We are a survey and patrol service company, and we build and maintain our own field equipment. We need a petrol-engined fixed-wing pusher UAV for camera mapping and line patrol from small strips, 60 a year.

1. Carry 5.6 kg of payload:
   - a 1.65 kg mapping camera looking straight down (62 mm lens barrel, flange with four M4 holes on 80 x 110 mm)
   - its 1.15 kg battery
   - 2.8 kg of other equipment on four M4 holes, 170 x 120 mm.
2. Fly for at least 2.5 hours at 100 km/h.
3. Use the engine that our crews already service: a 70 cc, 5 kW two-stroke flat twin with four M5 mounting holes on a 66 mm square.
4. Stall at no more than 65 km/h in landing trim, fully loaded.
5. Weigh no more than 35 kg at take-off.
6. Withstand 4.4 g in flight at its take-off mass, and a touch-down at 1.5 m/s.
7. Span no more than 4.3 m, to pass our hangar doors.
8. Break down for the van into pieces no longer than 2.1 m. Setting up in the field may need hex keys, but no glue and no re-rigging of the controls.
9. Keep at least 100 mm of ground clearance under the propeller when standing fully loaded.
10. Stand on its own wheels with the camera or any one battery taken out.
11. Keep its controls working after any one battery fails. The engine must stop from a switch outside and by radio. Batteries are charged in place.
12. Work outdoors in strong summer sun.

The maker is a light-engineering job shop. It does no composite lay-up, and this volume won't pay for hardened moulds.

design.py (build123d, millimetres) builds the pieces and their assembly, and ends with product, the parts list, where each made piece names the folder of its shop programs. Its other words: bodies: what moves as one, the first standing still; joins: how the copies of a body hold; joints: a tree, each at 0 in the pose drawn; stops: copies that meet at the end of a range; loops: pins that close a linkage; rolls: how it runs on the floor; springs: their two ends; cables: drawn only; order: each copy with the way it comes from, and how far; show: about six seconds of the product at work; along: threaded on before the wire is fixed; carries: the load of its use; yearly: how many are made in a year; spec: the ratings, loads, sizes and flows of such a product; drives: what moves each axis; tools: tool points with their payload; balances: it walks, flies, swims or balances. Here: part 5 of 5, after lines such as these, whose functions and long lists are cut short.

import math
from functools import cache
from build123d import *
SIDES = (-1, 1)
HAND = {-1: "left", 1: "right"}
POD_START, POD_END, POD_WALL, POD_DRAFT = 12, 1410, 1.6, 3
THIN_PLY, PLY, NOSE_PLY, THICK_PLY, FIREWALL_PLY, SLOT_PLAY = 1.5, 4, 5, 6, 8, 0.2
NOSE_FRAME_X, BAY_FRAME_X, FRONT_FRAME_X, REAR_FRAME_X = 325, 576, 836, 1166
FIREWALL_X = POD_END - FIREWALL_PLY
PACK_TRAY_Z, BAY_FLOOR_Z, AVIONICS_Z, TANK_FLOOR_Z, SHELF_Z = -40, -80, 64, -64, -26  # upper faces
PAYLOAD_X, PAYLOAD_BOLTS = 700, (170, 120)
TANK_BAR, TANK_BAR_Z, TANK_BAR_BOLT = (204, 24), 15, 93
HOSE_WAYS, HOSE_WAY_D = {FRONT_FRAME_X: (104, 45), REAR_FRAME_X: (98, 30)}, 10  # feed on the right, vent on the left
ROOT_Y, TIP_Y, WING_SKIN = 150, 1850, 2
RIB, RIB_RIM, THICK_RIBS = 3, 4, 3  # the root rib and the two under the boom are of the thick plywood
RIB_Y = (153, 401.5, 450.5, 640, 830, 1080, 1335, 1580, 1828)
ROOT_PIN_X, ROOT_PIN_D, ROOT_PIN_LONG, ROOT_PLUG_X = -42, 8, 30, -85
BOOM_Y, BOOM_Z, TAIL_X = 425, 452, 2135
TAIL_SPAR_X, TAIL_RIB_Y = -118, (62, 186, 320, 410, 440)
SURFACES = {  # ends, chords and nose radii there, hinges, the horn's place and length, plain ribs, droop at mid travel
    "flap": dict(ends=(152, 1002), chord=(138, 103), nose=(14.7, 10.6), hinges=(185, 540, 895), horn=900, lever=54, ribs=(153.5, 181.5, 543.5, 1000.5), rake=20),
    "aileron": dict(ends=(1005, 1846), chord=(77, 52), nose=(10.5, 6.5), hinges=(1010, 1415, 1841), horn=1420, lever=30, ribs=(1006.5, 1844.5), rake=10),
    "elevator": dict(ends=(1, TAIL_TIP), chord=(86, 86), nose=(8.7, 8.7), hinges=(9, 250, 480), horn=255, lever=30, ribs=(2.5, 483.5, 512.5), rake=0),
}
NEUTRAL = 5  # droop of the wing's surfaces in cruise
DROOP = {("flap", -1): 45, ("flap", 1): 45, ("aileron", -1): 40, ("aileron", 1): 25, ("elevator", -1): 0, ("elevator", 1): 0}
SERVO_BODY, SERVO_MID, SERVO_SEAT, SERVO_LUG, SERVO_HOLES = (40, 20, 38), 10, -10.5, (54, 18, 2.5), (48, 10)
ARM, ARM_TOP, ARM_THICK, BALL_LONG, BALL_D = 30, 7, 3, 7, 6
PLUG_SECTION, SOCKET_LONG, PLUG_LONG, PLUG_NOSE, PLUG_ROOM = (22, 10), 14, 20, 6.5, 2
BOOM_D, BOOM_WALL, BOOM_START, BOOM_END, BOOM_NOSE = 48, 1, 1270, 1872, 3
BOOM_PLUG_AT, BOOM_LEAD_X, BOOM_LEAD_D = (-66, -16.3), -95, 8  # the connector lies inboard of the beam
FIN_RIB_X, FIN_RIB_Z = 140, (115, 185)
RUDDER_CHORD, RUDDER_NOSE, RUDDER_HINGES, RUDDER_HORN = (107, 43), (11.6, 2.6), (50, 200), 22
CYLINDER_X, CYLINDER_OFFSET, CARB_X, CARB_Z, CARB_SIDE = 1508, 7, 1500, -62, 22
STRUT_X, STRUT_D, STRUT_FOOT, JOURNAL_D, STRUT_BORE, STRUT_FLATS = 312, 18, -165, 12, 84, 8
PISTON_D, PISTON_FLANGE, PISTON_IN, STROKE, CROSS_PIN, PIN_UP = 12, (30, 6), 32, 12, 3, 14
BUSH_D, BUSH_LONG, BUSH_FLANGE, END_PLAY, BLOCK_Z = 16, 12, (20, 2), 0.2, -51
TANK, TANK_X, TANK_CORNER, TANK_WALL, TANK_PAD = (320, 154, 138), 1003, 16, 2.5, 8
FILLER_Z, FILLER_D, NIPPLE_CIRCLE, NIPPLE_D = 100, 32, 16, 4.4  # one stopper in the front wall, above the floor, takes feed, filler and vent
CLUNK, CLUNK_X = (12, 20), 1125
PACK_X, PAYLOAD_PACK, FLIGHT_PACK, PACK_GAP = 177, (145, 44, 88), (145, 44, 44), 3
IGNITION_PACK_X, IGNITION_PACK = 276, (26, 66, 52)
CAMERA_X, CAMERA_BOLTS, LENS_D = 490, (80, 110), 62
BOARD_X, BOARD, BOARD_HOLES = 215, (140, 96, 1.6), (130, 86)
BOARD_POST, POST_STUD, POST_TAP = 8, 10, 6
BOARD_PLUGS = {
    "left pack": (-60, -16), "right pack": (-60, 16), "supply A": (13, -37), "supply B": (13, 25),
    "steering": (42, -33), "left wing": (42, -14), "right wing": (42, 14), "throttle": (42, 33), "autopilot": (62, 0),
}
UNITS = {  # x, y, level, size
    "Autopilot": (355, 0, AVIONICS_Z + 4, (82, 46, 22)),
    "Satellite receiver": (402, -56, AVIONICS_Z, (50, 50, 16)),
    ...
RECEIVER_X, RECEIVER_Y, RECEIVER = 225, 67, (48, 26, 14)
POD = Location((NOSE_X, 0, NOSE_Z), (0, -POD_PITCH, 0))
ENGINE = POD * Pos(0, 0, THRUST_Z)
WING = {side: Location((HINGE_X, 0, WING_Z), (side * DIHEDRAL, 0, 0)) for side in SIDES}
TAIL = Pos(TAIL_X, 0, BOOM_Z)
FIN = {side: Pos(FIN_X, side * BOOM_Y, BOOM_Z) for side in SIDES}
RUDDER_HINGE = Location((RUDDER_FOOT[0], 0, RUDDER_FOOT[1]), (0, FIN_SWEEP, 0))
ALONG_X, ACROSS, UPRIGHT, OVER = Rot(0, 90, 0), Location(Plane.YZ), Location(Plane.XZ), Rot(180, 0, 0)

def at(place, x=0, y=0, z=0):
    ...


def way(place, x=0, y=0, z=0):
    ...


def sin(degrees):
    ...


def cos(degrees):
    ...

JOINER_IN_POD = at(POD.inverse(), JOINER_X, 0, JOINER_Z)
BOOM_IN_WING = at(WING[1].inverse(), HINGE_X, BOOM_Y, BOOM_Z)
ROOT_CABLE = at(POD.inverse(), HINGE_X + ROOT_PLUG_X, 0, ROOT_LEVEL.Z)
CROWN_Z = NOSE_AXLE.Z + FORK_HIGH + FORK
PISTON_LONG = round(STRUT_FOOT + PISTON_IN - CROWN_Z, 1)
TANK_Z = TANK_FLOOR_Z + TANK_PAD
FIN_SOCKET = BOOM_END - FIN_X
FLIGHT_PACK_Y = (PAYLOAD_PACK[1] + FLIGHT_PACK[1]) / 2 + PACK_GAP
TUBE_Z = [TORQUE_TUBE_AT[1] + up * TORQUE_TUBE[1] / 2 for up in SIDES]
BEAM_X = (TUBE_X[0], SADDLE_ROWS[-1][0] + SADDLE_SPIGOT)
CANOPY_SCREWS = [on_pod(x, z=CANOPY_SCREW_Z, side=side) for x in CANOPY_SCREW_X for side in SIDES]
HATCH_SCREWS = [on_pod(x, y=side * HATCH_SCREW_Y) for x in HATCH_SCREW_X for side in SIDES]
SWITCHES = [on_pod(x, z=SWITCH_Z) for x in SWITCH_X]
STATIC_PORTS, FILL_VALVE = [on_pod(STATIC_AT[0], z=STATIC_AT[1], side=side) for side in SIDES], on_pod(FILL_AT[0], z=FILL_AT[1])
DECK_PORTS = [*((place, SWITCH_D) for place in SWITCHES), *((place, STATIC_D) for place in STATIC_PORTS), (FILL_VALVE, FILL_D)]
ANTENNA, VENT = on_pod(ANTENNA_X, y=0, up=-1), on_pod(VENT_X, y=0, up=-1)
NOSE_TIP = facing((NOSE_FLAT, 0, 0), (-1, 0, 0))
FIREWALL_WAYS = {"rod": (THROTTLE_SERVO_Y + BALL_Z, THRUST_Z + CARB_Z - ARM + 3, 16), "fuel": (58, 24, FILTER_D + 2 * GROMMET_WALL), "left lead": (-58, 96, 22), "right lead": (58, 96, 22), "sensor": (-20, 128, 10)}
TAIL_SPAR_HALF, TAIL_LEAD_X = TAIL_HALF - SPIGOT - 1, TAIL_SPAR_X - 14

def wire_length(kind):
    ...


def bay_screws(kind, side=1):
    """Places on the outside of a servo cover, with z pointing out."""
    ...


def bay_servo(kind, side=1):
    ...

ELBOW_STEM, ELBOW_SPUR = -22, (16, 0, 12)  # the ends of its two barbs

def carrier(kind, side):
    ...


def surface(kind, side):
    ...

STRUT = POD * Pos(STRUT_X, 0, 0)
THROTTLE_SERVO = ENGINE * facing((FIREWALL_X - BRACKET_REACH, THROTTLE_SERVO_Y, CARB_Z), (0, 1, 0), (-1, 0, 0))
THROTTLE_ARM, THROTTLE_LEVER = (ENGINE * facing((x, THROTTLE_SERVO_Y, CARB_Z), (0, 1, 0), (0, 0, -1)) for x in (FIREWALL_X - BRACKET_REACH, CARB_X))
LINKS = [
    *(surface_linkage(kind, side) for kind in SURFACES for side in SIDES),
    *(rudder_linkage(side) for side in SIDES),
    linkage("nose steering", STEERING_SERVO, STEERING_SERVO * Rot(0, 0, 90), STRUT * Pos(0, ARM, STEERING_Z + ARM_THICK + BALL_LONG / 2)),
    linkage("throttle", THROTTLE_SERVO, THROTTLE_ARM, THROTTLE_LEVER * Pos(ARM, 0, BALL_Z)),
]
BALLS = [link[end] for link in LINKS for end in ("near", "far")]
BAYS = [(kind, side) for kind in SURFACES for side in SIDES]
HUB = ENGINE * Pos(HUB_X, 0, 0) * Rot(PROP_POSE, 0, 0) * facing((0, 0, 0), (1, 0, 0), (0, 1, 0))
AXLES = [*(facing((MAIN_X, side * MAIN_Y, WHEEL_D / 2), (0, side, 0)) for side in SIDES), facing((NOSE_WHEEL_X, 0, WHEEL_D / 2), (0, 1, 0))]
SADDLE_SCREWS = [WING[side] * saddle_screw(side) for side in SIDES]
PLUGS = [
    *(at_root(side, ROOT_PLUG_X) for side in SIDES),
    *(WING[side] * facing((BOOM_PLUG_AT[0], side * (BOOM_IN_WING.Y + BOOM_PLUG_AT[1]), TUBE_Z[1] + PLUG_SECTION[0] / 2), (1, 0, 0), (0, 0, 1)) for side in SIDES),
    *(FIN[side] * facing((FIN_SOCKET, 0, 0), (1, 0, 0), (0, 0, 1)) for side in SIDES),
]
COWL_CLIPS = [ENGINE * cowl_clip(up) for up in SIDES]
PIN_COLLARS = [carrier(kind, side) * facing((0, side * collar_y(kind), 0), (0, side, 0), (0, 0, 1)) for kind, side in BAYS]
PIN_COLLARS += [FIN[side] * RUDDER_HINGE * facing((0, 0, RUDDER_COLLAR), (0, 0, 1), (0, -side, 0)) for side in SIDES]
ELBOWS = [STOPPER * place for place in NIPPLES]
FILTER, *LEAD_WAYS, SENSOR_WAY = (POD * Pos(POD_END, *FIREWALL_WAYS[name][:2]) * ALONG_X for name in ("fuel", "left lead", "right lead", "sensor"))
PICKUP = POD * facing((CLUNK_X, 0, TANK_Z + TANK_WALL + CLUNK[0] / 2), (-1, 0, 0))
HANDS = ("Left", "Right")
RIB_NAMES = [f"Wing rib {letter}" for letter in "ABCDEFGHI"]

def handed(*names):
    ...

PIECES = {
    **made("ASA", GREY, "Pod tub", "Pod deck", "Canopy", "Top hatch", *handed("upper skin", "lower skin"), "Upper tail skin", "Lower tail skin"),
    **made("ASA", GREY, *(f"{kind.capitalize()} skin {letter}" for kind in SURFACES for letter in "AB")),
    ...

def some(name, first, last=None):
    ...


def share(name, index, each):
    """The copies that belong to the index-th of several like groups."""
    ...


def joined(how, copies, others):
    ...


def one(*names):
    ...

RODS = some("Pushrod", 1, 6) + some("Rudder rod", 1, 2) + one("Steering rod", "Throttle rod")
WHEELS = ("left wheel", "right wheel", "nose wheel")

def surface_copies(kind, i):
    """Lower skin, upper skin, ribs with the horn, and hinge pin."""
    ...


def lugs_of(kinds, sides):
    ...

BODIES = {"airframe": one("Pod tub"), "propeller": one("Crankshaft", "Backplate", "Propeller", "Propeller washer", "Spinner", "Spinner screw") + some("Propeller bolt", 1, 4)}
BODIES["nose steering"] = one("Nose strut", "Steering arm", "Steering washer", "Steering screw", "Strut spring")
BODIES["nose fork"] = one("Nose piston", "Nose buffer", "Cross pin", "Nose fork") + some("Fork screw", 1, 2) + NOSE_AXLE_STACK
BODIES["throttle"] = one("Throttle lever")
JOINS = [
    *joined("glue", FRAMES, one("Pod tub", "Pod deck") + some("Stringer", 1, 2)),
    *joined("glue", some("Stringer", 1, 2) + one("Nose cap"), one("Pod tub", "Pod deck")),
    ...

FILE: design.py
for i, (side, hand) in enumerate(zip(SIDES, HANDS)):
    n, skins, ribs = i + 1, one(f"{hand} lower skin", f"{hand} upper skin"), [f"{name}-{i + 1}" for name in RIB_NAMES]
    JOINS += [
        [*skins, "glue"],
        *joined("glue", skins, ribs + [f"Rear spar-{n}", f"Front web-{n}", f"Mid web-{n}", f"Tube former-{n}", f"{hand} nose strip-1", f"{hand} winglet-1"]),
        [skins[1], f"Nut bridge-{n}", "glue"],
        [f"Nut bridge-{n}", f"Tee nut-{10 + n}", "press"],
        *joined("glue", [f"Front web-{n}"], ribs),
        *joined("glue", [f"Mid web-{n}"], ribs[THICK_RIBS:]),
        *joined("glue", [f"Tube former-{n}"], [ribs[0], f"Spar web-{n}", f"Rear spar-{n}"]),
        *joined("glue", [f"Torque tube-{n}"], [*ribs[:THICK_RIBS], f"Tube former-{n}", f"Boom plate-{n}", f"Boom seat-{n}", f"Socket-{n + 2}", *share("Tube packer", i, 2)]),
        *([skin_copy, packer, "glue"] for skin_copy, packer in zip(skins, share("Tube packer", i, 2))),
        *joined("glue", ribs, [f"Spar web-{n}", f"Rear spar-{n}"]),
        *joined("glue", share("Spar cap", i, 2), [f"Spar web-{n}"] + ribs[1:]),
        *([skin_copy, cap, "glue"] for skin_copy, cap in zip(skins, share("Spar cap", i, 2))),
        *joined("glue", [f"Wing sleeve-{n}"], ribs[:2]),
        *joined("glue", [f"{hand} sleeve cradle-1"], [f"Wing sleeve-{n}", f"Spar web-{n}", *share("Spar cap", i, 2), *ribs[:2]]),
        ["Wing joiner-1", f"Joiner plug-{n}", "glue"],
        [f"Joiner plug-{n}", f"Joiner insert-{n}", "press"],
        [ribs[0], f"Root pin-{n}", "glue"],
        *joined("glue", [f"Rear spar-{n}"], lugs_of(["flap", "aileron"], [side])),
        *joined("glue", skins[:1], one(f"{hand} flap servo frame", f"{hand} aileron servo frame")),
        ["Lower tail skin-1", f"{hand} elevator servo frame-1", "glue"],
        [f"{hand} root fairing-1", f"Socket-{n}", "glue"],
        *joined("glue", one(f"{hand} boom saddle"), [f"Boom-{n}", f"Boom beam-{n}"]),
        *joined("glue", [f"Boom beam-{n}"], share("Crush sleeve", i, 2)),
        *joined("glue", [f"Boom core-{n}"], [f"Boom-{n}", f"Socket-{n + 4}"]),
        *joined("press", [f"Boom core-{n}"], share("Tail insert", i, 2)),
        [f"{hand} fin-1", f"Lower fin-{n}", "glue"],
        [f"{hand} rudder-1", f"Rudder hinge pin-{n}", "glue"],  # a dab of silicone keeps it from turning; its collar holds it
    ]
    BODIES[f"{HAND[side]} rudder"] = [f"{hand} rudder-1", f"Rudder hinge pin-{n}"]
    for kind in SURFACES:
        lower, upper, ribs, pin = surface_copies(kind, i)
        BODIES[f"{HAND[side]} {kind}"] = [lower, upper, *ribs, pin]
        # A dab of silicone in the end rib keeps the pin from turning; its collar holds it.
        JOINS += [[lower, upper, "glue"], *joined("glue", ribs, [lower, upper]), [ribs[0 if kind == "flap" else -2], pin, "glue"]]

FLAP_TRAVEL, AILERON_TRAVEL, ELEVATOR_TRAVEL, RUDDER_TRAVEL, STEERING_TRAVEL, THROTTLE_TRAVEL = (0, 40), (-25, 35), (-20, 20), 25, 30, 37.5
TRAVEL = {"flap": [NEUTRAL + v for v in FLAP_TRAVEL], "aileron": [NEUTRAL + v for v in AILERON_TRAVEL], "elevator": ELEVATOR_TRAVEL}
AXES = [(at(carrier(kind, side), 0, side * SURFACES[kind]["horn"], 0), way(carrier(kind, side), y=1), [v - DROOP[kind, side] for v in TRAVEL[kind]]) for kind, side in BAYS]
AXES += [(at(FIN[side] * RUDDER_HINGE, z=RUDDER_HINGES[0]), way(RUDDER_HINGE, z=1), [-RUDDER_TRAVEL, RUDDER_TRAVEL]) for side in SIDES]
AXES += [(at(STRUT, z=BLOCK_Z), way(STRUT, z=1), [-STEERING_TRAVEL, STEERING_TRAVEL]), (at(THROTTLE_LEVER), Vector(0, 1, 0), [-THROTTLE_TRAVEL, THROTTLE_TRAVEL])]
JOINTS = [{"name": "propeller", "type": "hinge", "on": "airframe", "moves": "propeller", "at": at(HUB), "axis": way(HUB, z=-1)}]
DRIVES = [{"joint": "propeller", "by": one("Engine", "Crankshaft"), "rated": 6.8, "peak": 7.5, "speed": 42000}]
LOOPS = []
FLAP_GAIN = SURFACES["flap"]["lever"] / ARM  # the least over the travel
for i, (link, (centre, axis, travel)) in enumerate(zip(LINKS, AXES)):
    name = link["name"]
    near, far = zip(*(share(piece, i, 2) for piece in ("Link ball", "Link screw", "Link nut")))
    BODIES[name] += [*far, *[f"{piece}-{i + 1}" for piece in ("Pin collar", "Collar screw") if i < len(PIN_COLLARS)]]
    BODIES[f"{name} servo"], BODIES[f"{name} rod"] = [f"Servo arm-{i + 1}", *near], [RODS[i]]
    JOINTS += [
        {"name": name, "type": "hinge", "on": "airframe", "moves": name, "at": centre, "axis": axis, "range": travel},
        {"name": f"{name} servo", "type": "hinge", "on": "airframe", "moves": f"{name} servo", "at": at(link["arm"]), "axis": way(link["arm"], z=1)},
        {"name": f"{name} rod", "type": "ball", "on": f"{name} servo", "moves": f"{name} rod", "at": at(link["near"]), "axis": way(link["rod"], x=1)},
    ]
    LOOPS.append({"between": [f"{name} rod", name], "at": at(link["far"]), "type": "ball"})
    gain = FLAP_GAIN if "flap" in name else 1
    DRIVES.append({"joint": name, "by": [f"Servo-{i + 1}", f"Servo arm-{i + 1}"], "rated": 2 * gain, "peak": 2.5 * gain, "speed": round(400 / gain)})
JOINTS.append({"name": "nose spring", "type": "slide", "on": "nose steering", "moves": "nose fork", "at": at(STRUT, z=STRUT_FOOT + PIN_UP), "axis": way(STRUT, z=1), "range": [0, STROKE]})
for i, name in enumerate(WHEELS):
    BODIES[name] = [f"Wheel hub-{i + 1}", f"Tyre-{i + 1}", *share("Bearing outer ring", i, 2)]
    JOINS += joined("press", [f"Wheel hub-{i + 1}"], BODIES[name][1:])
    JOINTS.append({"name": name, "type": "hinge", "on": "nose fork" if i == 2 else "airframe", "moves": name, "at": at(AXLES[i]), "axis": [0, 1, 0]})


# ================================================================ order of assembly
def put(copies, origin=None, travel=30):
    step = {"put": [copies] if isinstance(copies, str) else copies}
    return step if origin is None else {**step, "from": origin, "travel": travel}


def each(copies, places, travel=25, sign=1):
    """Screws, nuts and the like, each along its own axis."""
    return [put(copy, way(place, z=sign), travel) for copy, place in zip(copies, places)]


def aside(name, group, origin, travel):
    return [{"group": name, "steps": group}, put(f"@{name}", origin, travel)]


def wound(copies):
    """A strap is threaded through its slots and closed."""
    return {"put": copies, "in_place": "wound"}


AFT, FORE, UP, DOWN = way(POD, x=1), way(POD, x=-1), way(POD, z=1), way(POD, z=-1)
OUT = {side: Vector(0, side, 0) for side in SIDES}


def servo_steps(i, origin=None):
    out = way(LINKS[i]["servo"], z=1)
    return [put([f"Servo-{i + 1}", f"Servo arm-{i + 1}"], origin or out, 45), put(share("Servo screw", i, 4), out, 15)]


def rod_steps(i, *path, nut_ways=((), ())):
    nuts = [{"put": [nut], "path": [way(ball, z=-1) * 7, *onward]} for nut, ball, onward in zip(share("Link nut", i, 2), BALLS[2 * i :], nut_ways)]
    return [{"put": [RODS[i], *share("Link ball", i, 2)], "path": path}, *each(share("Link screw", i, 2), BALLS[2 * i :], 18), *nuts]


def surface_steps(kind, side):
    i, k, base, up = SIDES.index(side), BAYS.index((kind, side)), carrier(kind, side), way(surface(kind, side), z=1)
    lower, upper, ribs, pin = surface_copies(kind, i)
    name = LINKS[k]["name"]
    return [
        *aside(name, [put(lower), put(ribs, up, 50), put(upper, up, 30)], way(base, x=1), 40),
        put(f"Pin collar-{k + 1}", way(base, z=1), 20),
        put(pin, way(base, y=-side if kind == "flap" else side), wire_length(kind) + 60),
        put(f"Collar screw-{k + 1}", way(base, z=1), 15),
        *aside(f"{name} servo", [put(f"{HANDS[i]} {kind} servo cover-1"), *servo_steps(k, way(base, z=1))], way(base, z=-1), 45),
        *each(share("Cover screw", k, 4), [base * place for place in bay_screws(kind, side)], 12),
        *rod_steps(k, way(base, z=-1) * 25),
    ]


def wing_steps(side):
    """The skeleton is built first, and then closed between the skins."""
    i, up, out = SIDES.index(side), way(WING[side], z=1), way(WING[side], y=side)
    n, hand, ribs, caps, packers = i + 1, HANDS[i], [f"{name}-{i + 1}" for name in RIB_NAMES], share("Spar cap", i, 2), share("Tube packer", i, 2)
    boom_bay = [
        put(f"Torque tube-{n}"), put(f"Boom plate-{n}", out, 60), put(ribs[1], out, 60), put(ribs[2], out, 15), put(f"Tube former-{n}", -out, 15),
        put([f"Boom seat-{n}", f"Socket-{n + 2}", packers[1]], up, 20), put(packers[0], -up, 20),
    ]
    bridge = aside(f"{HAND[side]} nut bridge", [put(f"Nut bridge-{n}"), put(f"Tee nut-{10 + n}", way(SADDLE_SCREWS[i], z=-1), 10)], -up, 30)
    lower_skin = [put(f"{hand} lower skin-1"), put(one(f"{hand} flap servo frame", f"{hand} aileron servo frame"), up, 40)]
    return [
        put(f"Spar web-{n}"),
        put(f"{hand} sleeve cradle-1", [-1, 0, 0], 20),
        *aside(f"{HAND[side]} boom bay", boom_bay, up, 60),
        put(ribs[:1] + ribs[3:], up, 60),
        put([f"Front web-{n}", f"Mid web-{n}", caps[0]], -up, 60),
        put(caps[1], up, 20),
        *aside(f"{HAND[side]} rear spar", [put(f"Rear spar-{n}"), put(lugs_of(["flap", "aileron"], [side]), [-1, 0, 0], 35)], up, 50),
        put(f"Wing sleeve-{n}", -OUT[side], 320),
        put(f"Root pin-{n}", -OUT[side], 30),
        put(f"{hand} nose strip-1", [-1, 0, 0], 20),
        *aside(f"{HAND[side]} lower skin", lower_skin, -up, 50),
        *aside(f"{HAND[side]} upper skin", [put(f"{hand} upper skin-1"), *bridge], up, 50),
        put(f"{hand} winglet-1", out, 25),
        *surface_steps("flap", side),
        *surface_steps("aileron", side),
    ]


def boom_steps(side):
    i, up = SIDES.index(side), way(WING[side], z=1)
    core = [put(f"Boom core-{i + 1}"), put(share("Tail insert", i, 2), [0, 0, -1], 12), put(f"Socket-{i + 5}", [1, 0, 0], 20)]
    boom = [put(f"{HANDS[i]} boom saddle-1"), put(f"Boom beam-{i + 1}", [1, 0, 0], 280), put(share("Crush sleeve", i, 2), up, 60), put(f"Boom-{i + 1}", [1, 0, 0], 90), *aside(f"{HAND[side]} boom core", core, [1, 0, 0], 85)]
    plug = {"put": [f"Plug-{i + 3}"], "path": [Vector(7, 0, 0), up * 40]}
    screws = [put(share("Boom bolt", i, 2), up, 75), put(f"Saddle screw-{i + 1}", way(SADDLE_SCREWS[i], z=1), 25)]
    return [plug, *aside(f"{HAND[side]} boom", boom, up, 40), put(share("Boom washer", i, 2), up, 30), *screws, put(f"Plug-{i + 5}", [1, 0, 0], 15)]


def fin_steps(side):
    i, hinge = SIDES.index(side), FIN[side] * RUDDER_HINGE
    fin = [
        put(f"{HANDS[i]} fin-1"),
        put(f"Lower fin-{i + 1}", [0, 0, -1]),
        {"put": [f"{HANDS[i]} rudder-1"], "path": [way(hinge, x=1) * 6.5, OUT[side] * -50]},
        put(f"Pin collar-{i + 7}", -OUT[side], 20),
        put(f"Rudder hinge pin-{i + 1}", way(hinge, z=1), 300),
        put(f"Collar screw-{i + 7}", -OUT[side], 15),
        *servo_steps(6 + i),
        *rod_steps(6 + i, OUT[side] * -25),
    ]
    return aside(f"{HAND[side]} fin", fin, OUT[side], 140)


def wheel_group(i):
    out, rings = way(AXLES[i], z=1), list(zip(share("Bearing inner ring", i, 2), share("Bearing outer ring", i, 2)))
    return [put(f"Wheel hub-{i + 1}"), put(list(rings[0]), -out, 15), put(f"Bearing spacer-{i + 1}", out, 25), put(list(rings[1]), out, 15), put(f"Tyre-{i + 1}", out, 35)]


def main_wheel_steps(i):
    out, collars = way(AXLES[i], z=1), share("Axle collar", i, 2)
    axle = [put(f"Main axle bolt-{i + 1}"), put(collars[1], -out, 70), *aside(WHEELS[i], wheel_group(i), -out, 65), put(collars[0], -out, 35)]
    return [*aside(f"{WHEELS[i]} and axle", axle, out, 30), put(f"Axle washer-{i + 1}", -out, 18), put(f"Axle nut-{i + 1}", -out, 16)]


AVIONICS_STEPS = [
    put("Avionics tray-1"), put(some("Board post", 1, 4), UP), put(some("Board nut", 1, 4), DOWN, 10),
    put(one("Autopilot pad", "Satellite receiver", "Telemetry radio", "Airspeed sensor") + some("Receiver", 1, 2), UP), put("Autopilot-1", UP),
    put("Power board-1", UP), put(some("Board screw", 1, 4), UP),
]
FRAME_STEPS = [
    put("Front frame-1"), put(some("Tee nut", 9, 10), AFT, 10),
    *aside("bay floor", [put("Bay floor-1"), put(some("Tee nut", 1, 8), DOWN, 10)], FORE, 20),
    put("Bay frame-1", DOWN, 160),
    put("Nose frame-1", FORE, 20), put("Pack tray-1", FORE, 20), put(some("Tray pillar", 1, 4), UP), put(some("Pillar screw", 1, 4), DOWN, 15), put(some("Tray stud", 1, 2), UP, 15),
    put("Tank floor-1", AFT, 20), put(some("Side plate", 1, 2), AFT, 340), put("Sleeve hanger-1", OUT[-1]), put("Sleeve hanger-2", OUT[1]),
    put("Rear frame-1", AFT, 20), put("Ignition shelf-1", AFT, 20), put("Firewall-1", AFT, 20),
    put("Stringer-1", OUT[-1], 70), put("Stringer-2", OUT[1], 70),
    put("Gear bearer-1", DOWN, 20), put(some("Gear block", 1, 2), DOWN, 20), put(some("Gear plate", 1, 2) + some("Tank pad", 1, 3), UP, 200),
    *aside("strut block", [put("Strut block-1"), put("Strut bush-1", DOWN, 20), put("Strut bush-2", UP, 20)], UP, 170),
    put("Servo bracket-1", UP, 170), put(some("Bracket screw", 1, 4), AFT, 22), *servo_steps(8),
    put("Servo bracket-2", UP, 170), put(some("Bracket screw", 5, 8), FORE, 22), put(some("Bracket washer", 1, 4), AFT, 12), put(some("Bracket nut", 1, 4), AFT, 12), *servo_steps(9),
    put("Cowl bar-1", AFT), put(some("Bracket screw", 9, 10), AFT), put(some("Bracket washer", 5, 6), FORE, 12), put(some("Bracket nut", 5, 6), FORE, 12),
    *(step for n, place in enumerate(COWL_CLIPS, 1) for step in aside(f"cowl clip {n}", [put(f"Cowl clip-{n}"), put(f"Clip nut-{n}", way(place, z=-1), 8)], AFT, 20)), put(some("Clip screw", 1, 4), AFT, 15),
    put("Filter grommet-1", AFT), put("Fuel filter-1", AFT, 35), put(some("Lead grommet", 1, 2) + one("Sensor grommet"), AFT, 12),
]
ENGINE_STEPS = [
    put(one("Engine", "Crankshaft", "Throttle lever")), put(some("Isolator", 1, 4), FORE, 15), put(some("Engine standoff", 1, 4), FORE, 15),
    put(some("Silencer", 1, 2), UP), put(some("Shield spacer", 1, 4), UP), put(some("Heat shield", 1, 2), UP, 120), put(some("Wedge washer", 1, 4), UP), put(some("Silencer screw", 1, 4), UP, 50),
]
COWL_STEPS = [
    *aside("lower cowl", [put("Lower cowl-1"), put(some("Cowl insert", 1, 4), UP, 12), put("Lower baffle-1", UP, 130)], DOWN, 130),
    *aside("upper cowl", [put("Upper cowl-1"), put("Upper baffle-1", DOWN, 110)], UP, 180),
    *(step for n in range(1, 5) for step in aside(f"cowl screw {n}", [put(f"Cowl screw-{n}"), put(f"Cowl washer-{n}", DOWN, 15)], UP, 70)),
    *each(some("Cowl clip screw", 1, 2), COWL_CLIPS, 15),
    put(some("Stack clip", 1, 2), UP), put("Stack stay-1", AFT), put(some("Stay screw", 1, 2), AFT, 15), put(some("Stay nut", 1, 2), FORE, 10),
]
TANK_STEPS = [
    put("Fuel tank-1"), {"put": one("Clunk"), "path": [UP * (FILLER_Z - TANK_WALL - CLUNK[0] / 2), FORE * TANK[0]]},
    *aside("stopper", [put("Filler cap-1"), put(some("Tank elbow", 1, 3), FORE, 30)], FORE, 30),
]
LEDGE_INSERTS = [("Front ledge", 0, 2), ("Rear ledge", 2, 6), ("Hatch ledge", 6, 10)]
HATCH_PLACES = [POD * place for place in CANOPY_SCREWS + HATCH_SCREWS]
DECK_STEPS = [put("Pod deck-1"), *(step for name, first, last in LEDGE_INSERTS for step in aside(name.lower(), [put(f"{name}-1"), *each(some("Hatch insert", first + 1, last), HATCH_PLACES[first:], 10)], DOWN, 170))]
NOSE_LEG_STEPS = [
    put("Nose piston-1"), put("Nose fork-1", DOWN), put(some("Fork screw", 1, 2), DOWN, 12), put("Nose buffer-1", UP, 55), put("Strut spring-1", UP), put("Nose strut-1", UP, 95), put("Cross pin-1", FORE, 25),
    *aside("nose wheel", wheel_group(2), DOWN, 70), put(share("Axle collar", 2, 2), DOWN, 60), put("Nose axle bolt-1", OUT[1], 60), put("Axle nut-3", OUT[-1], 16),
]
JOINER_STEPS = [put("Wing joiner-1"), *(step for n, side in enumerate(SIDES, 1) for step in aside(f"{HAND[side]} joiner plug", [put(f"Joiner plug-{n}"), put(f"Joiner insert-{n}", [0, 0, 1], 12)], OUT[side], 35))]
TAIL_STEPS = [
    put("Tail spar-1"), put(some("Tail rib", 1, 10), [0, 0, 1], 35), put(some("Tail web", 1, 3) + ["Tail cap-2"], [0, 0, 1]), put("Tail cap-1", [0, 0, -1]), put("Tail nose strip-1", [-1, 0, 0], 20),
    *aside("tail rear spar", [put("Tail rear spar-1"), put(lugs_of(["elevator"], SIDES), [-1, 0, 0], 35)], [0, 0, 1], 35),
    *aside("lower tail skin", [put("Lower tail skin-1"), put(one(*handed("elevator servo frame")), [0, 0, 1])], [0, 0, -1], 30),
    put("Upper tail skin-1", [0, 0, 1]), put("Tail tip-1", OUT[-1], 20), put("Tail tip-2", OUT[1], 20),
    *(step for side in SIDES for step in fin_steps(side)),
    *(step for side in SIDES for step in surface_steps("elevator", side)),
]

THROUGH_THE_LIDS = [
    {"group": "tank", "steps": TANK_STEPS}, {"put": ["@tank"], "path": [FORE * 425, UP * 260]}, wound(some("Tank strap", 1, 2)),
    {"put": one("Tank bar"), "turn": {"at": at(POD, FRONT_FRAME_X, TANK_BAR[0] / 2, TANK_BAR_Z), "axis": UP, "angle": -50}, "path": [FORE * 100, OUT[-1] * 35, UP * 250]}, put(some("Tank bar screw", 1, 2), FORE, 15),
    put("Ignition unit-1", UP, 200), wound(one("Ignition strap")),
    *({"put": [f"Flight battery-{n}"], "path": [UP * 40, OUT[side] * -FLIGHT_PACK_Y, AFT * 70, UP * 200]} for n, side in enumerate(SIDES, 1)), wound(some("Battery strap", 1, 4)),
    {"put": one("Payload battery"), "path": [UP * 30, AFT * 70, UP * 220]}, wound(some("Payload battery strap", 1, 2)),
    put("Ignition battery-1", UP, 240), wound(one("Ignition battery strap")),
    {"group": "avionics", "steps": AVIONICS_STEPS}, {"put": ["@avionics"], "path": [AFT * 30, UP * 9, AFT * 170, UP * 160]}, put(some("Pillar screw", 5, 6), UP, 15),
    put("Camera-1", UP, 260), put(some("Camera screw", 1, 4), UP, 20),
]
ORDER = [
    put("Pod tub-1"),
    *each(one("Antenna", "Vent nipple"), [POD * ANTENNA, POD * VENT]),
    *aside("frames", FRAME_STEPS, UP, 140),
    *aside("engine", ENGINE_STEPS, AFT, 40), put(some("Mount washer", 1, 4), FORE, 10), put(some("Mount screw", 1, 4), FORE, 24), *rod_steps(9, AFT * 160, nut_ways=([FORE * 60, UP * 200], [DOWN * 30])),
    put("Nose cap-1", UP, 60), *aside("deck", DECK_STEPS, UP, 220), put("Nose port-1", FORE),
    *each(some("Master switch", 1, 2) + one("Stop switch", "Charging socket") + some("Static port", 1, 2) + one("Fuel valve"), [POD * place for place, _ in DECK_PORTS], 30),
    put("Pod sleeve-1", OUT[1], 310),
    *(step for i, side in enumerate(SIDES) for step in aside(f"{HAND[side]} fairing", [put(f"{HANDS[i]} root fairing-1"), put(f"Socket-{i + 1}", OUT[side], 20)], OUT[side], 110)),
    *each(some("Plug", 1, 2), PLUGS, 15),
    put("Main gear bow-1", DOWN), put(some("Gear washer", 1, 4), DOWN), put(some("Gear bolt", 1, 4), DOWN, 65), *main_wheel_steps(0), *main_wheel_steps(1),
    *aside("nose leg", NOSE_LEG_STEPS, DOWN, 100), put("Steering arm-1", UP), put("Steering washer-1", UP), put("Steering screw-1", UP), *rod_steps(8, UP * 12, AFT * 40, UP * 220, nut_ways=[[OUT[1] * 20, UP * 250]] * 2),
    *COWL_STEPS,
    put("Backplate-1", AFT, 60), put("Propeller-1", AFT, 60), put("Propeller washer-1", AFT), put(some("Propeller bolt", 1, 4), AFT, 55), put("Spinner-1", AFT, 60), put("Spinner screw-1", AFT, 60),
    *aside("joiner", JOINER_STEPS, OUT[1], 620),
    *(step for side in SIDES for step in aside(f"{HAND[side]} wing", wing_steps(side), OUT[side], 320)), put(some("Wing screw", 1, 2), [0, 0, 1]),
    *(step for side in SIDES for step in boom_steps(side)),
    *aside("tail", TAIL_STEPS, [1, 0, 0], 100), put(some("Tail screw", 1, 4), [0, 0, -1], 20),
    *THROUGH_THE_LIDS,
    put(one("Canopy", "Top hatch"), UP, 60), *each(some("Hatch screw", 1, 10), HATCH_PLACES, 12),
]


# ================================================================ cables and hoses
def headings(points):
    runs = [(b - a).normalized() for a, b in zip(points, points[1:])]
    return [(a + b).normalized() for a, b in zip(runs[:1] + runs, runs + runs[-1:])]


def cable(d, finish, points):
    return {"d": d, "finish": finish, "through": [["airframe", p, w] for p, w in zip(points, headings(points))]}


def cores(lead, points):
    """The cores of a lead, side by side along its way."""
    d, colours = lead
    reach, ways, sides = d / 2 / sin(180 / len(colours)), headings(points), [Vector(0.1, 0.2, 1)]
    for w in ways:
        sides.append((sides[-1] - w * sides[-1].dot(w)).normalized())
    turns = range(0, 360, 360 // len(colours))
    return [cable(d, f"{colour} rubber", [p + (u * cos(turn) + w.cross(u) * sin(turn)) * reach for p, w, u in zip(points, ways, sides[1:])]) for colour, turn in zip(colours, turns)]


def route(place, *points, side=1):
    return [at(place, x, side * y, z) for x, y, z in points]


def from_board(name, high=14):
    x, y = BOARD_PLUGS[name]
    return route(POD, *((BOARD_X + x, y, AVIONICS_Z + BOARD_POST + BOARD[2] + z) for z in (0, high)))


def on_unit(name, end, y=0, out=12):
    """The socket in a unit's front or rear face, and a point before it."""
    cx, cy, z, size = UNITS[name]
    return route(POD, *((cx + end * (size[0] / 2 + v), cy + y, z + size[2] / 2) for v in (0, out)))


def through_firewall(name):
    y, z, _ = FIREWALL_WAYS[name]
    return route(POD, (FIREWALL_X - 8, y, z), (POD_END + 8, y, z))


def over_tank(y):
    return route(POD, (FRONT_FRAME_X + 2, y, 104), (950, y, 112), (JOINER_IN_POD.X, y, 126), (1100, y, 112), (REAR_FRAME_X + 2, y, 100))


def along_the_bay(side, lane):
    """By the wall, clear of the ways that camera, payload and tank lift out."""
    return route(POD, (445, 96, 76 + 6 * lane), (BAY_FRAME_X, 104, 70 + 6 * lane), (725, 100, 74 + 6 * lane), (795, 84 - 8 * lane, 98), side=side) + over_tank(side * (58 - 12 * lane))


def lifted(points, high):
    return [p + UP * high for p in points]


def behind(place, depth, out=14, x=0):
    return [at(place, x, 0, -depth), at(place, x, 0, -depth - out)]


SERVO_LEAD, SIGNAL_LEAD = (1.3, ("brown", "red", "orange")), (1, ("black", "red", "white"))  # 22 and 26 AWG
LIGHT_LEAD = (1.7, ("red", "black"))  # 20 AWG; the flight packs have single leads of 14 AWG
SHEATH, HOSE = "black rubber", "yellow rubber"
PACK_END, IGNITION_END = PACK_X + FLIGHT_PACK[0] / 2, IGNITION_PACK_X + IGNITION_PACK[0] / 2
SWITCH_BACKS = [[behind(POD * place, 22, 10, x) for x in (4, -4)] for place in SWITCHES]
CHARGER = behind(POD * SWITCHES[3], 22, 10)
CABLES = []
for i, side in enumerate(SIDES):
    wing, plug_y, plug_end = WING[side], BOOM_IN_WING.Y + BOOM_PLUG_AT[1], ROOT_Y + PLUG_LONG
    flap_y, aileron_y = (bay_servo(kind).position.Y - SERVO_BODY[2] for kind in ("flap", "aileron"))
    fin, servo, tail_y = FIN[side], LINKS[6 + i]["servo"], SURFACES["elevator"]["horn"]
    cap, pack_plug = CYLINDER_X + side * CYLINDER_OFFSET - 9.5, from_board(f"{HAND[side]} pack", 18)[::-1]
    to_switch = [(266, -36, 26), (262, 30, 38), (222, 52, 36)] if side < 0 else [(262, 62, 14)]
    CABLES += [
        cable(3, "red rubber", route(POD, (PACK_END, 58, -8), (PACK_END + 10, 58, -4), side=side) + route(POD, *to_switch) + SWITCH_BACKS[i][0][::-1]),
        cable(3, "red rubber", SWITCH_BACKS[i][1] + route(POD, (170, 54, 42 + 4 * side), (134, 30, 54 + 3 * side), (128, 14 * side, 80), (142, 14 * side, 100)) + pack_plug),
        cable(3, "black rubber", route(POD, (PACK_END, 48, -8), (PACK_END + 10, 48, 0), (248, 44, 20), (170, 40, 28), (130, 34, 48), (124, 22, 80), (138, 20, 100), side=side) + [p + FORE * 4 for p in pack_plug]),
        *cores(LIGHT_LEAD, CHARGER + route(POD, *[(258, 40, 22), (256, -38, 18), (262, -52, -14)] * (side < 0)) + route(POD, (PACK_END + 12, 64, -20), (PACK_END, 64, -26), side=side)),
        cable(6, SHEATH, from_board(f"{HAND[side]} wing", 16) + route(POD, (280, 40, 104), (340, 86, 96), side=side) + along_the_bay(side, 0)[:-2] + route(POD, (1075, 58, 110), (ROOT_CABLE.X, 84, ROOT_CABLE.Z), side=side) + behind(PLUGS[i], SOCKET_LONG)[::-1]),
        *cores(LIGHT_LEAD, from_board(f"supply {'AB'[i]}", 18) + route(POD, (256, 26, 116), (316, 14, 116), (340, 12, 102), (342, 12, 90), side=side)),
        *cores(SERVO_LEAD, route(wing, (ROOT_PLUG_X + 7, plug_end, 2), (-80, 300, -3), (-82, RIB_Y[1], -4), (-82, RIB_Y[2], -4), (-84, RIB_Y[3], 0), (-82, RIB_Y[4], 0), (-78, flap_y, 0), side=side)),
        *cores(SERVO_LEAD, route(wing, (ROOT_PLUG_X, plug_end, 2), (-88, 300, -3), (-90, RIB_Y[1], -4), (-92, RIB_Y[2], -4), (-103, RIB_Y[3], 2), (-105, RIB_Y[4], 3), (-106, 900, 3), (-103, RIB_Y[5], 2), (-86, RIB_Y[6], 1), (-80, aileron_y, 0), side=side)),
        cable(4, SHEATH, route(wing, (ROOT_PLUG_X - 7, plug_end, 2), (-96, 300, 2), (-96, plug_y - 16, 2), (BOOM_LEAD_X, plug_y - 1, TUBE_Z[1] - 1), side=side) + behind(PLUGS[2 + i], SOCKET_LONG, 4)[::-1]),
        cable(4, SHEATH, route(PLUGS[2 + i], (0, 0, PLUG_LONG), (0, 0, PLUG_LONG + 8)) + route(wing, *((x, plug_y, BOOM_IN_WING.Z) for x in (10, 70, BEAM_X[1] + 10)), side=side) + behind(PLUGS[4 + i], SOCKET_LONG, 60)[::-1]),
        *cores(SERVO_LEAD, route(fin, (FIN_SOCKET + PLUG_LONG, 0, 5), (114, 0, 8), (FIN_RIB_X, 0, 36), (146, 0, 60)) + route(servo, (43, 0, -23), (30, 0, -23))),
        *cores(SERVO_LEAD, route(fin, (FIN_SOCKET + PLUG_LONG, 0, -4), (FIN_RIB_X, 0, -1), (185, 0, 0)) + route(TAIL, (-142, BOOM_Y, 0), *((TAIL_LEAD_X, y, 0) for y in (*TAIL_RIB_Y[3:1:-1], tail_y - 5)), (TAIL_SPAR_X, tail_y - 25, 0), (-102, tail_y - 32, 0), (-90, tail_y - 32, 0), side=side)),
        cable(5, SHEATH, on_unit("Ignition unit", 1, side * 14) + route(POD, (1300, 34, 50), (1362, 52, 90), side=side) + through_firewall(f"{HAND[side]} lead") + route(ENGINE, (1444, 100, 16), (1470, 134, 8), (cap - 12, 140, 1), (cap, 140, 0), side=side)),
        *cores(SIGNAL_LEAD, route(POD, (RECEIVER_X + 24, RECEIVER_Y, 71), (RECEIVER_X + 38, RECEIVER_Y - 2, 73), (294, 44, 80), side=side) + on_unit("Autopilot", -1, side * 17, 8)[::-1]),
        cable(4, "clear", on_unit("Airspeed sensor", 1, -5, 14) + route(POD, *([(365, -92, 66), (430, -104, 46)] if side < 0 else [(358, -60, 98), (372, 0, 110), (400, 66, 100), (436, 90, 52)])) + behind(POD * STATIC_PORTS[i], 24, 10)[::-1]),  # the two meet in a tee
    ]
# Rails, with their sources and what hangs on them:
# 7.4 V, 21 A peak: two flight batteries, each with its own fuse, master switch and ideal diode; through the power board to ten servos of 2 A peak, each behind a 3 A fuse.
#   Each wing harness of 12 cores feeds flap and aileron and, through beam and boom, rudder and elevator; steering and throttle have leads of their own.
#   The servos carry their own drivers and encoders, and take their pulses from the autopilot through the board. The master switches cut them all.
# 5 V, 1.2 A, twice: two regulators on the board, each behind its own fuse, diode and reservoir, to the autopilot's two inputs;
#   through the autopilot, satellite receiver, radio, two receivers and airspeed sensor. A coaxial lead joins radio and antenna.
# 6.6 V, 0.7 A: ignition battery, stop switch, ignition unit; two plug leads and the Hall sensor. The stop switch, or the autopilot's lead to the cut-off, stops the engine.
# 14.4 V, 1.2 A: payload battery with its fuse; camera, which the autopilot triggers.
# All four batteries are charged in place, through the charging socket.
# Each lead ends in a keyed plug, is tied to the nearest frame or rib, and has a loop of 80 mm by which its unit lifts out; plugs, ties and loops aren't drawn
IGNITION_RUN = route(POD, (410, 92, 60)) + along_the_bay(1, 3) + route(POD, (1220, 14, 54))
CABLES += [
    *cores(LIGHT_LEAD, CHARGER + route(POD, (268, 40, 44), (PACK_END + 12, 14, 42), (PACK_END, 12, 40))),
    *cores(LIGHT_LEAD, CHARGER + route(POD, (296, 46, 22), (IGNITION_END + 12, 26, 2), (IGNITION_END, 24, -2))),
    cable(5, SHEATH, from_board("autopilot", 10) + route(POD, (290, 0, 98), (312, 0, 106), (326, 0, 100), (328, 0, 90))),
    *cores(SERVO_LEAD, from_board("steering") + route(POD, (280, -58, 94), (340, -94, 80), (365, -80, 20), (426, -22, -50), (411, -3, -60), (398, 0, -60))),
    *cores(SERVO_LEAD, from_board("throttle") + route(POD, (280, 56, 98), (340, 92, 102)) + along_the_bay(1, 1) + route(POD, (1280, 4, 48)) + route(THROTTLE_SERVO, (46, 0, -29), (30, 0, -29))),
    *cores(LIGHT_LEAD, route(POD, (PACK_END, -10, 30), (PACK_END + 16, -10, 30), (328, -12, 24), (420, -6, 8), (CAMERA_X - 45, -6, 5))),
    *cores(SIGNAL_LEAD, on_unit("Autopilot", 1) + route(POD, (430, 0, 74), (437, 0, 54), (436, 0, 28), (CAMERA_X - 45, 0, 20))),
    *cores(SIGNAL_LEAD, on_unit("Satellite receiver", -1, 10, 8) + route(POD, (362, -34, 76), (362, -23, 78))),
    *cores(SIGNAL_LEAD, on_unit("Telemetry radio", -1, 0, 8) + route(POD, (350, 44, 74), (350, 31, 78), (350, 23, 78))),
    *cores(SIGNAL_LEAD, on_unit("Airspeed sensor", 1, 5, 8) + route(POD, (344, -42, 74), (344, -31, 76), (344, -23, 76))),
    cable(4, SHEATH, on_unit("Telemetry radio", 1, 0, 6) + route(POD, (452, 80, 78)) + along_the_bay(1, 2)[1:] + route(POD, (1280, -8, 40), (1318, 2, -16), (1298, 0, -40), (1262, 0, -44)) + behind(POD * ANTENNA, 8, 10)[::-1]),
    *cores(SIGNAL_LEAD, route(POD, (386, -12, 90), (388, -16, 100), (420, -74, 98)) + along_the_bay(-1, 1) + route(POD, (1215, -18, 60), (1230, -12, 14), (1230, -12, 0))),
    cable(2, "red rubber", route(POD, (IGNITION_END, 12, 2), (IGNITION_END + 12, 14, 6), (328, 56, 24), (362, 90, 30)) + SWITCH_BACKS[2][1][::-1]),
    cable(2, "red rubber", SWITCH_BACKS[2][0] + IGNITION_RUN + route(POD, (1232, 14, 12), (1232, 14, 0))),
    cable(2, "black rubber", route(POD, (IGNITION_END, 4, 2), (IGNITION_END + 12, 5, 6), (328, 46, 28), (385, 84, 44)) + lifted(IGNITION_RUN, 2.5) + route(POD, (1236, 10, 12), (1236, 10, 0))),
    *cores(SIGNAL_LEAD, route(POD, (1236, 0, 0), (1238, -2, 14), (1330, -16, 110)) + through_firewall("sensor") + route(ENGINE, (1460, -6, 50), (1495, 0, 49), (1545, 0, 47), (1578, 0, 40), (1585, 0, 32), (1585, 0, 27))),
    cable(4, "clear", behind(POD * NOSE_TIP, 22, 20) + route(POD, (82, -26, 28), (130, -58, 68), (200, -84, 84), (262, -84, 80)) + on_unit("Airspeed sensor", -1, 0, 14)[::-1]),
]
# Petrol: the feed runs low along the right wall, away from the plug leads. The tank is filled and drained from outside, through the valve.
# Its vent opens at the front of its roof, which stays dry in a climb, and rises over a loop before it runs aft on the left.
FEED, FILL, BREATHE = ([route(elbow, (0, 0, ELBOW_STEM), (0, 0, ELBOW_STEM - 12)), [at(elbow * Pos(out, 0, 0), *ELBOW_SPUR) for out in (0, 22)]] for elbow in ELBOWS)
PAST_THE_TANK = [(x + PLY / 2, *HOSE_WAYS[x]) for x in HOSE_WAYS]
CABLES += [
    cable(5, HOSE, FEED[0] + route(POD, (985, 2, 4), (1065, 0, -40)) + route(PICKUP, (0, 0, CLUNK[1] / 2 + 16), (0, 0, CLUNK[1] / 2))),
    cable(5, HOSE, FEED[1] + route(POD, (812, 78, 50), (816, 100, 46), *PAST_THE_TANK, (1300, 76, 26)) + behind(FILTER, 22, 14)[::-1]),
    cable(5, HOSE, behind(FILTER * OVER, 22, 8) + route(ENGINE, (1447, 36, -54), (1462, 14, CARB_Z + 12), (CARB_X - 28, 14, CARB_Z + 12))),
    cable(5, HOSE, FILL[0] + route(POD, (892, 6, -4), (874, 6, TANK_Z + TANK_WALL + 4))),
    cable(5, HOSE, FILL[1] + route(POD, (808, 72, 32)) + behind(POD * FILL_VALVE, 24, 10)[::-1]),
    cable(4, "brass", BREATHE[0] + route(POD, (888, -8, 60), (880, -8, TANK_Z + TANK[2] - TANK_WALL - 3))),
    cable(5, HOSE, BREATHE[1] + route(POD, (826, 30, 122), (818, 70, 118), (808, 96, 80), (814, 104, 52), *PAST_THE_TANK, (1270, 60, 22), (1322, 14, 6), side=-1) + behind(POD * VENT, 12, 16)[::-1]),
]

LEVEL = {f"{HAND[side]} {kind}": NEUTRAL - DROOP[kind, side] for kind in ("flap", "aileron") for side in SIDES}


def controls(flaps=0, ailerons=0, elevators=0, rudders=0):
    moves = {f"{HAND[side]} {kind}": LEVEL.get(f"{HAND[side]} {kind}", 0) + angle for side in SIDES for kind, angle in (("flap", flaps), ("aileron", side * ailerons), ("elevator", elevators), ("rudder", rudders))}
    return {**moves, "nose steering": rudders}


product = {
    "name": "Twin-boom pusher UAV",
    "yearly": 60,
    "pieces": PIECES,
    "bodies": BODIES,
    "joins": JOINS,
    "joints": JOINTS,
    "loops": LOOPS,
    "drives": DRIVES,
    "stops": [{"joint": "nose spring", "at": end, "between": one(piece, "Nose strut")} for end, piece in ((0, "Cross pin"), (STROKE, "Nose buffer"))],
    "springs": [{"copy": "Strut spring-1", "from": ["nose steering", at(STRUT, z=STRUT_FOOT + STRUT_BORE)], "to": ["nose fork", at(STRUT, z=CROWN_Z + PISTON_LONG)]}],
    "rolls": {"along": [-1, 0, 0], "wheels": [[name, f"Tyre-{n}"] for n, name in enumerate(WHEELS, 1)]},
    # It balances at 20% of the mean chord, and further forward with fuel and payload; it stands with the camera or any one battery out.
    "tools": [{"on": "Bay floor-1", "at": at(POD, PAYLOAD_X, 0, BAY_FLOOR_Z), "payload_kg": 2.8}],  # with camera and its battery, 5.6 kg
    "balances": True,
    "cables": CABLES,
    "order": ORDER,
    "show": [
        {"move": {**controls(0, 24, 20, 24), "throttle": -35, "propeller": 240}, "seconds": 1.2},
        {"move": {**controls(40, -24, -20, -24), "propeller": 720}, "seconds": 1.4},
        {"move": {**controls(15), "throttle": 35, "propeller": 1440}, "seconds": 1},
        {"move": {**controls(15, 0, -15), "propeller": 4320, "roll": 1500}, "seconds": 2.4, "steady": True},
    ],
    "carries": [{"on": ["Bay floor-1"], "newtons": 120}, {"on": ["Tank floor-1"], "newtons": 190}],  # the payload beside the camera, and the fuel, at 4.4 g
    "spec": {
        "grams": 22100,  # an estimate: 19.3 kg dry, with camera and payload battery
        "size": [2220, 3900, 745],
        "volts": 7.4,
        "hot": {"Silencer-1": 250, "Silencer-2": 250},  # in the air that the propeller draws through the cowl
        "flows": [{"of": "petrol", "bar": 0.1, "in": at(ELBOWS[0], z=ELBOW_STEM + 1), "out": at(ELBOWS[0] * Pos(-1, 0, 0), *ELBOW_SPUR), "bore": 2.5}],
        "loads": [
            {"on": "Backplate-1", "newtons": 200, "way": [-1, 0, 0]},  # static thrust
            *({"on": f"Wheel hub-{n}", "newtons": newtons, "way": [0, 0, 1]} for n, newtons in enumerate((900, 900, 250), 1)),  # touch-down
            *({"on": f"Boom-{n}", "newtons": 80, "way": [0, 0, -1], "at": [BOOM_END - BOOM_NOSE, side * BOOM_Y, BOOM_Z + BOOM_D / 2]} for n, side in enumerate(SIDES, 1)),  # the tail
        ],
    },
}
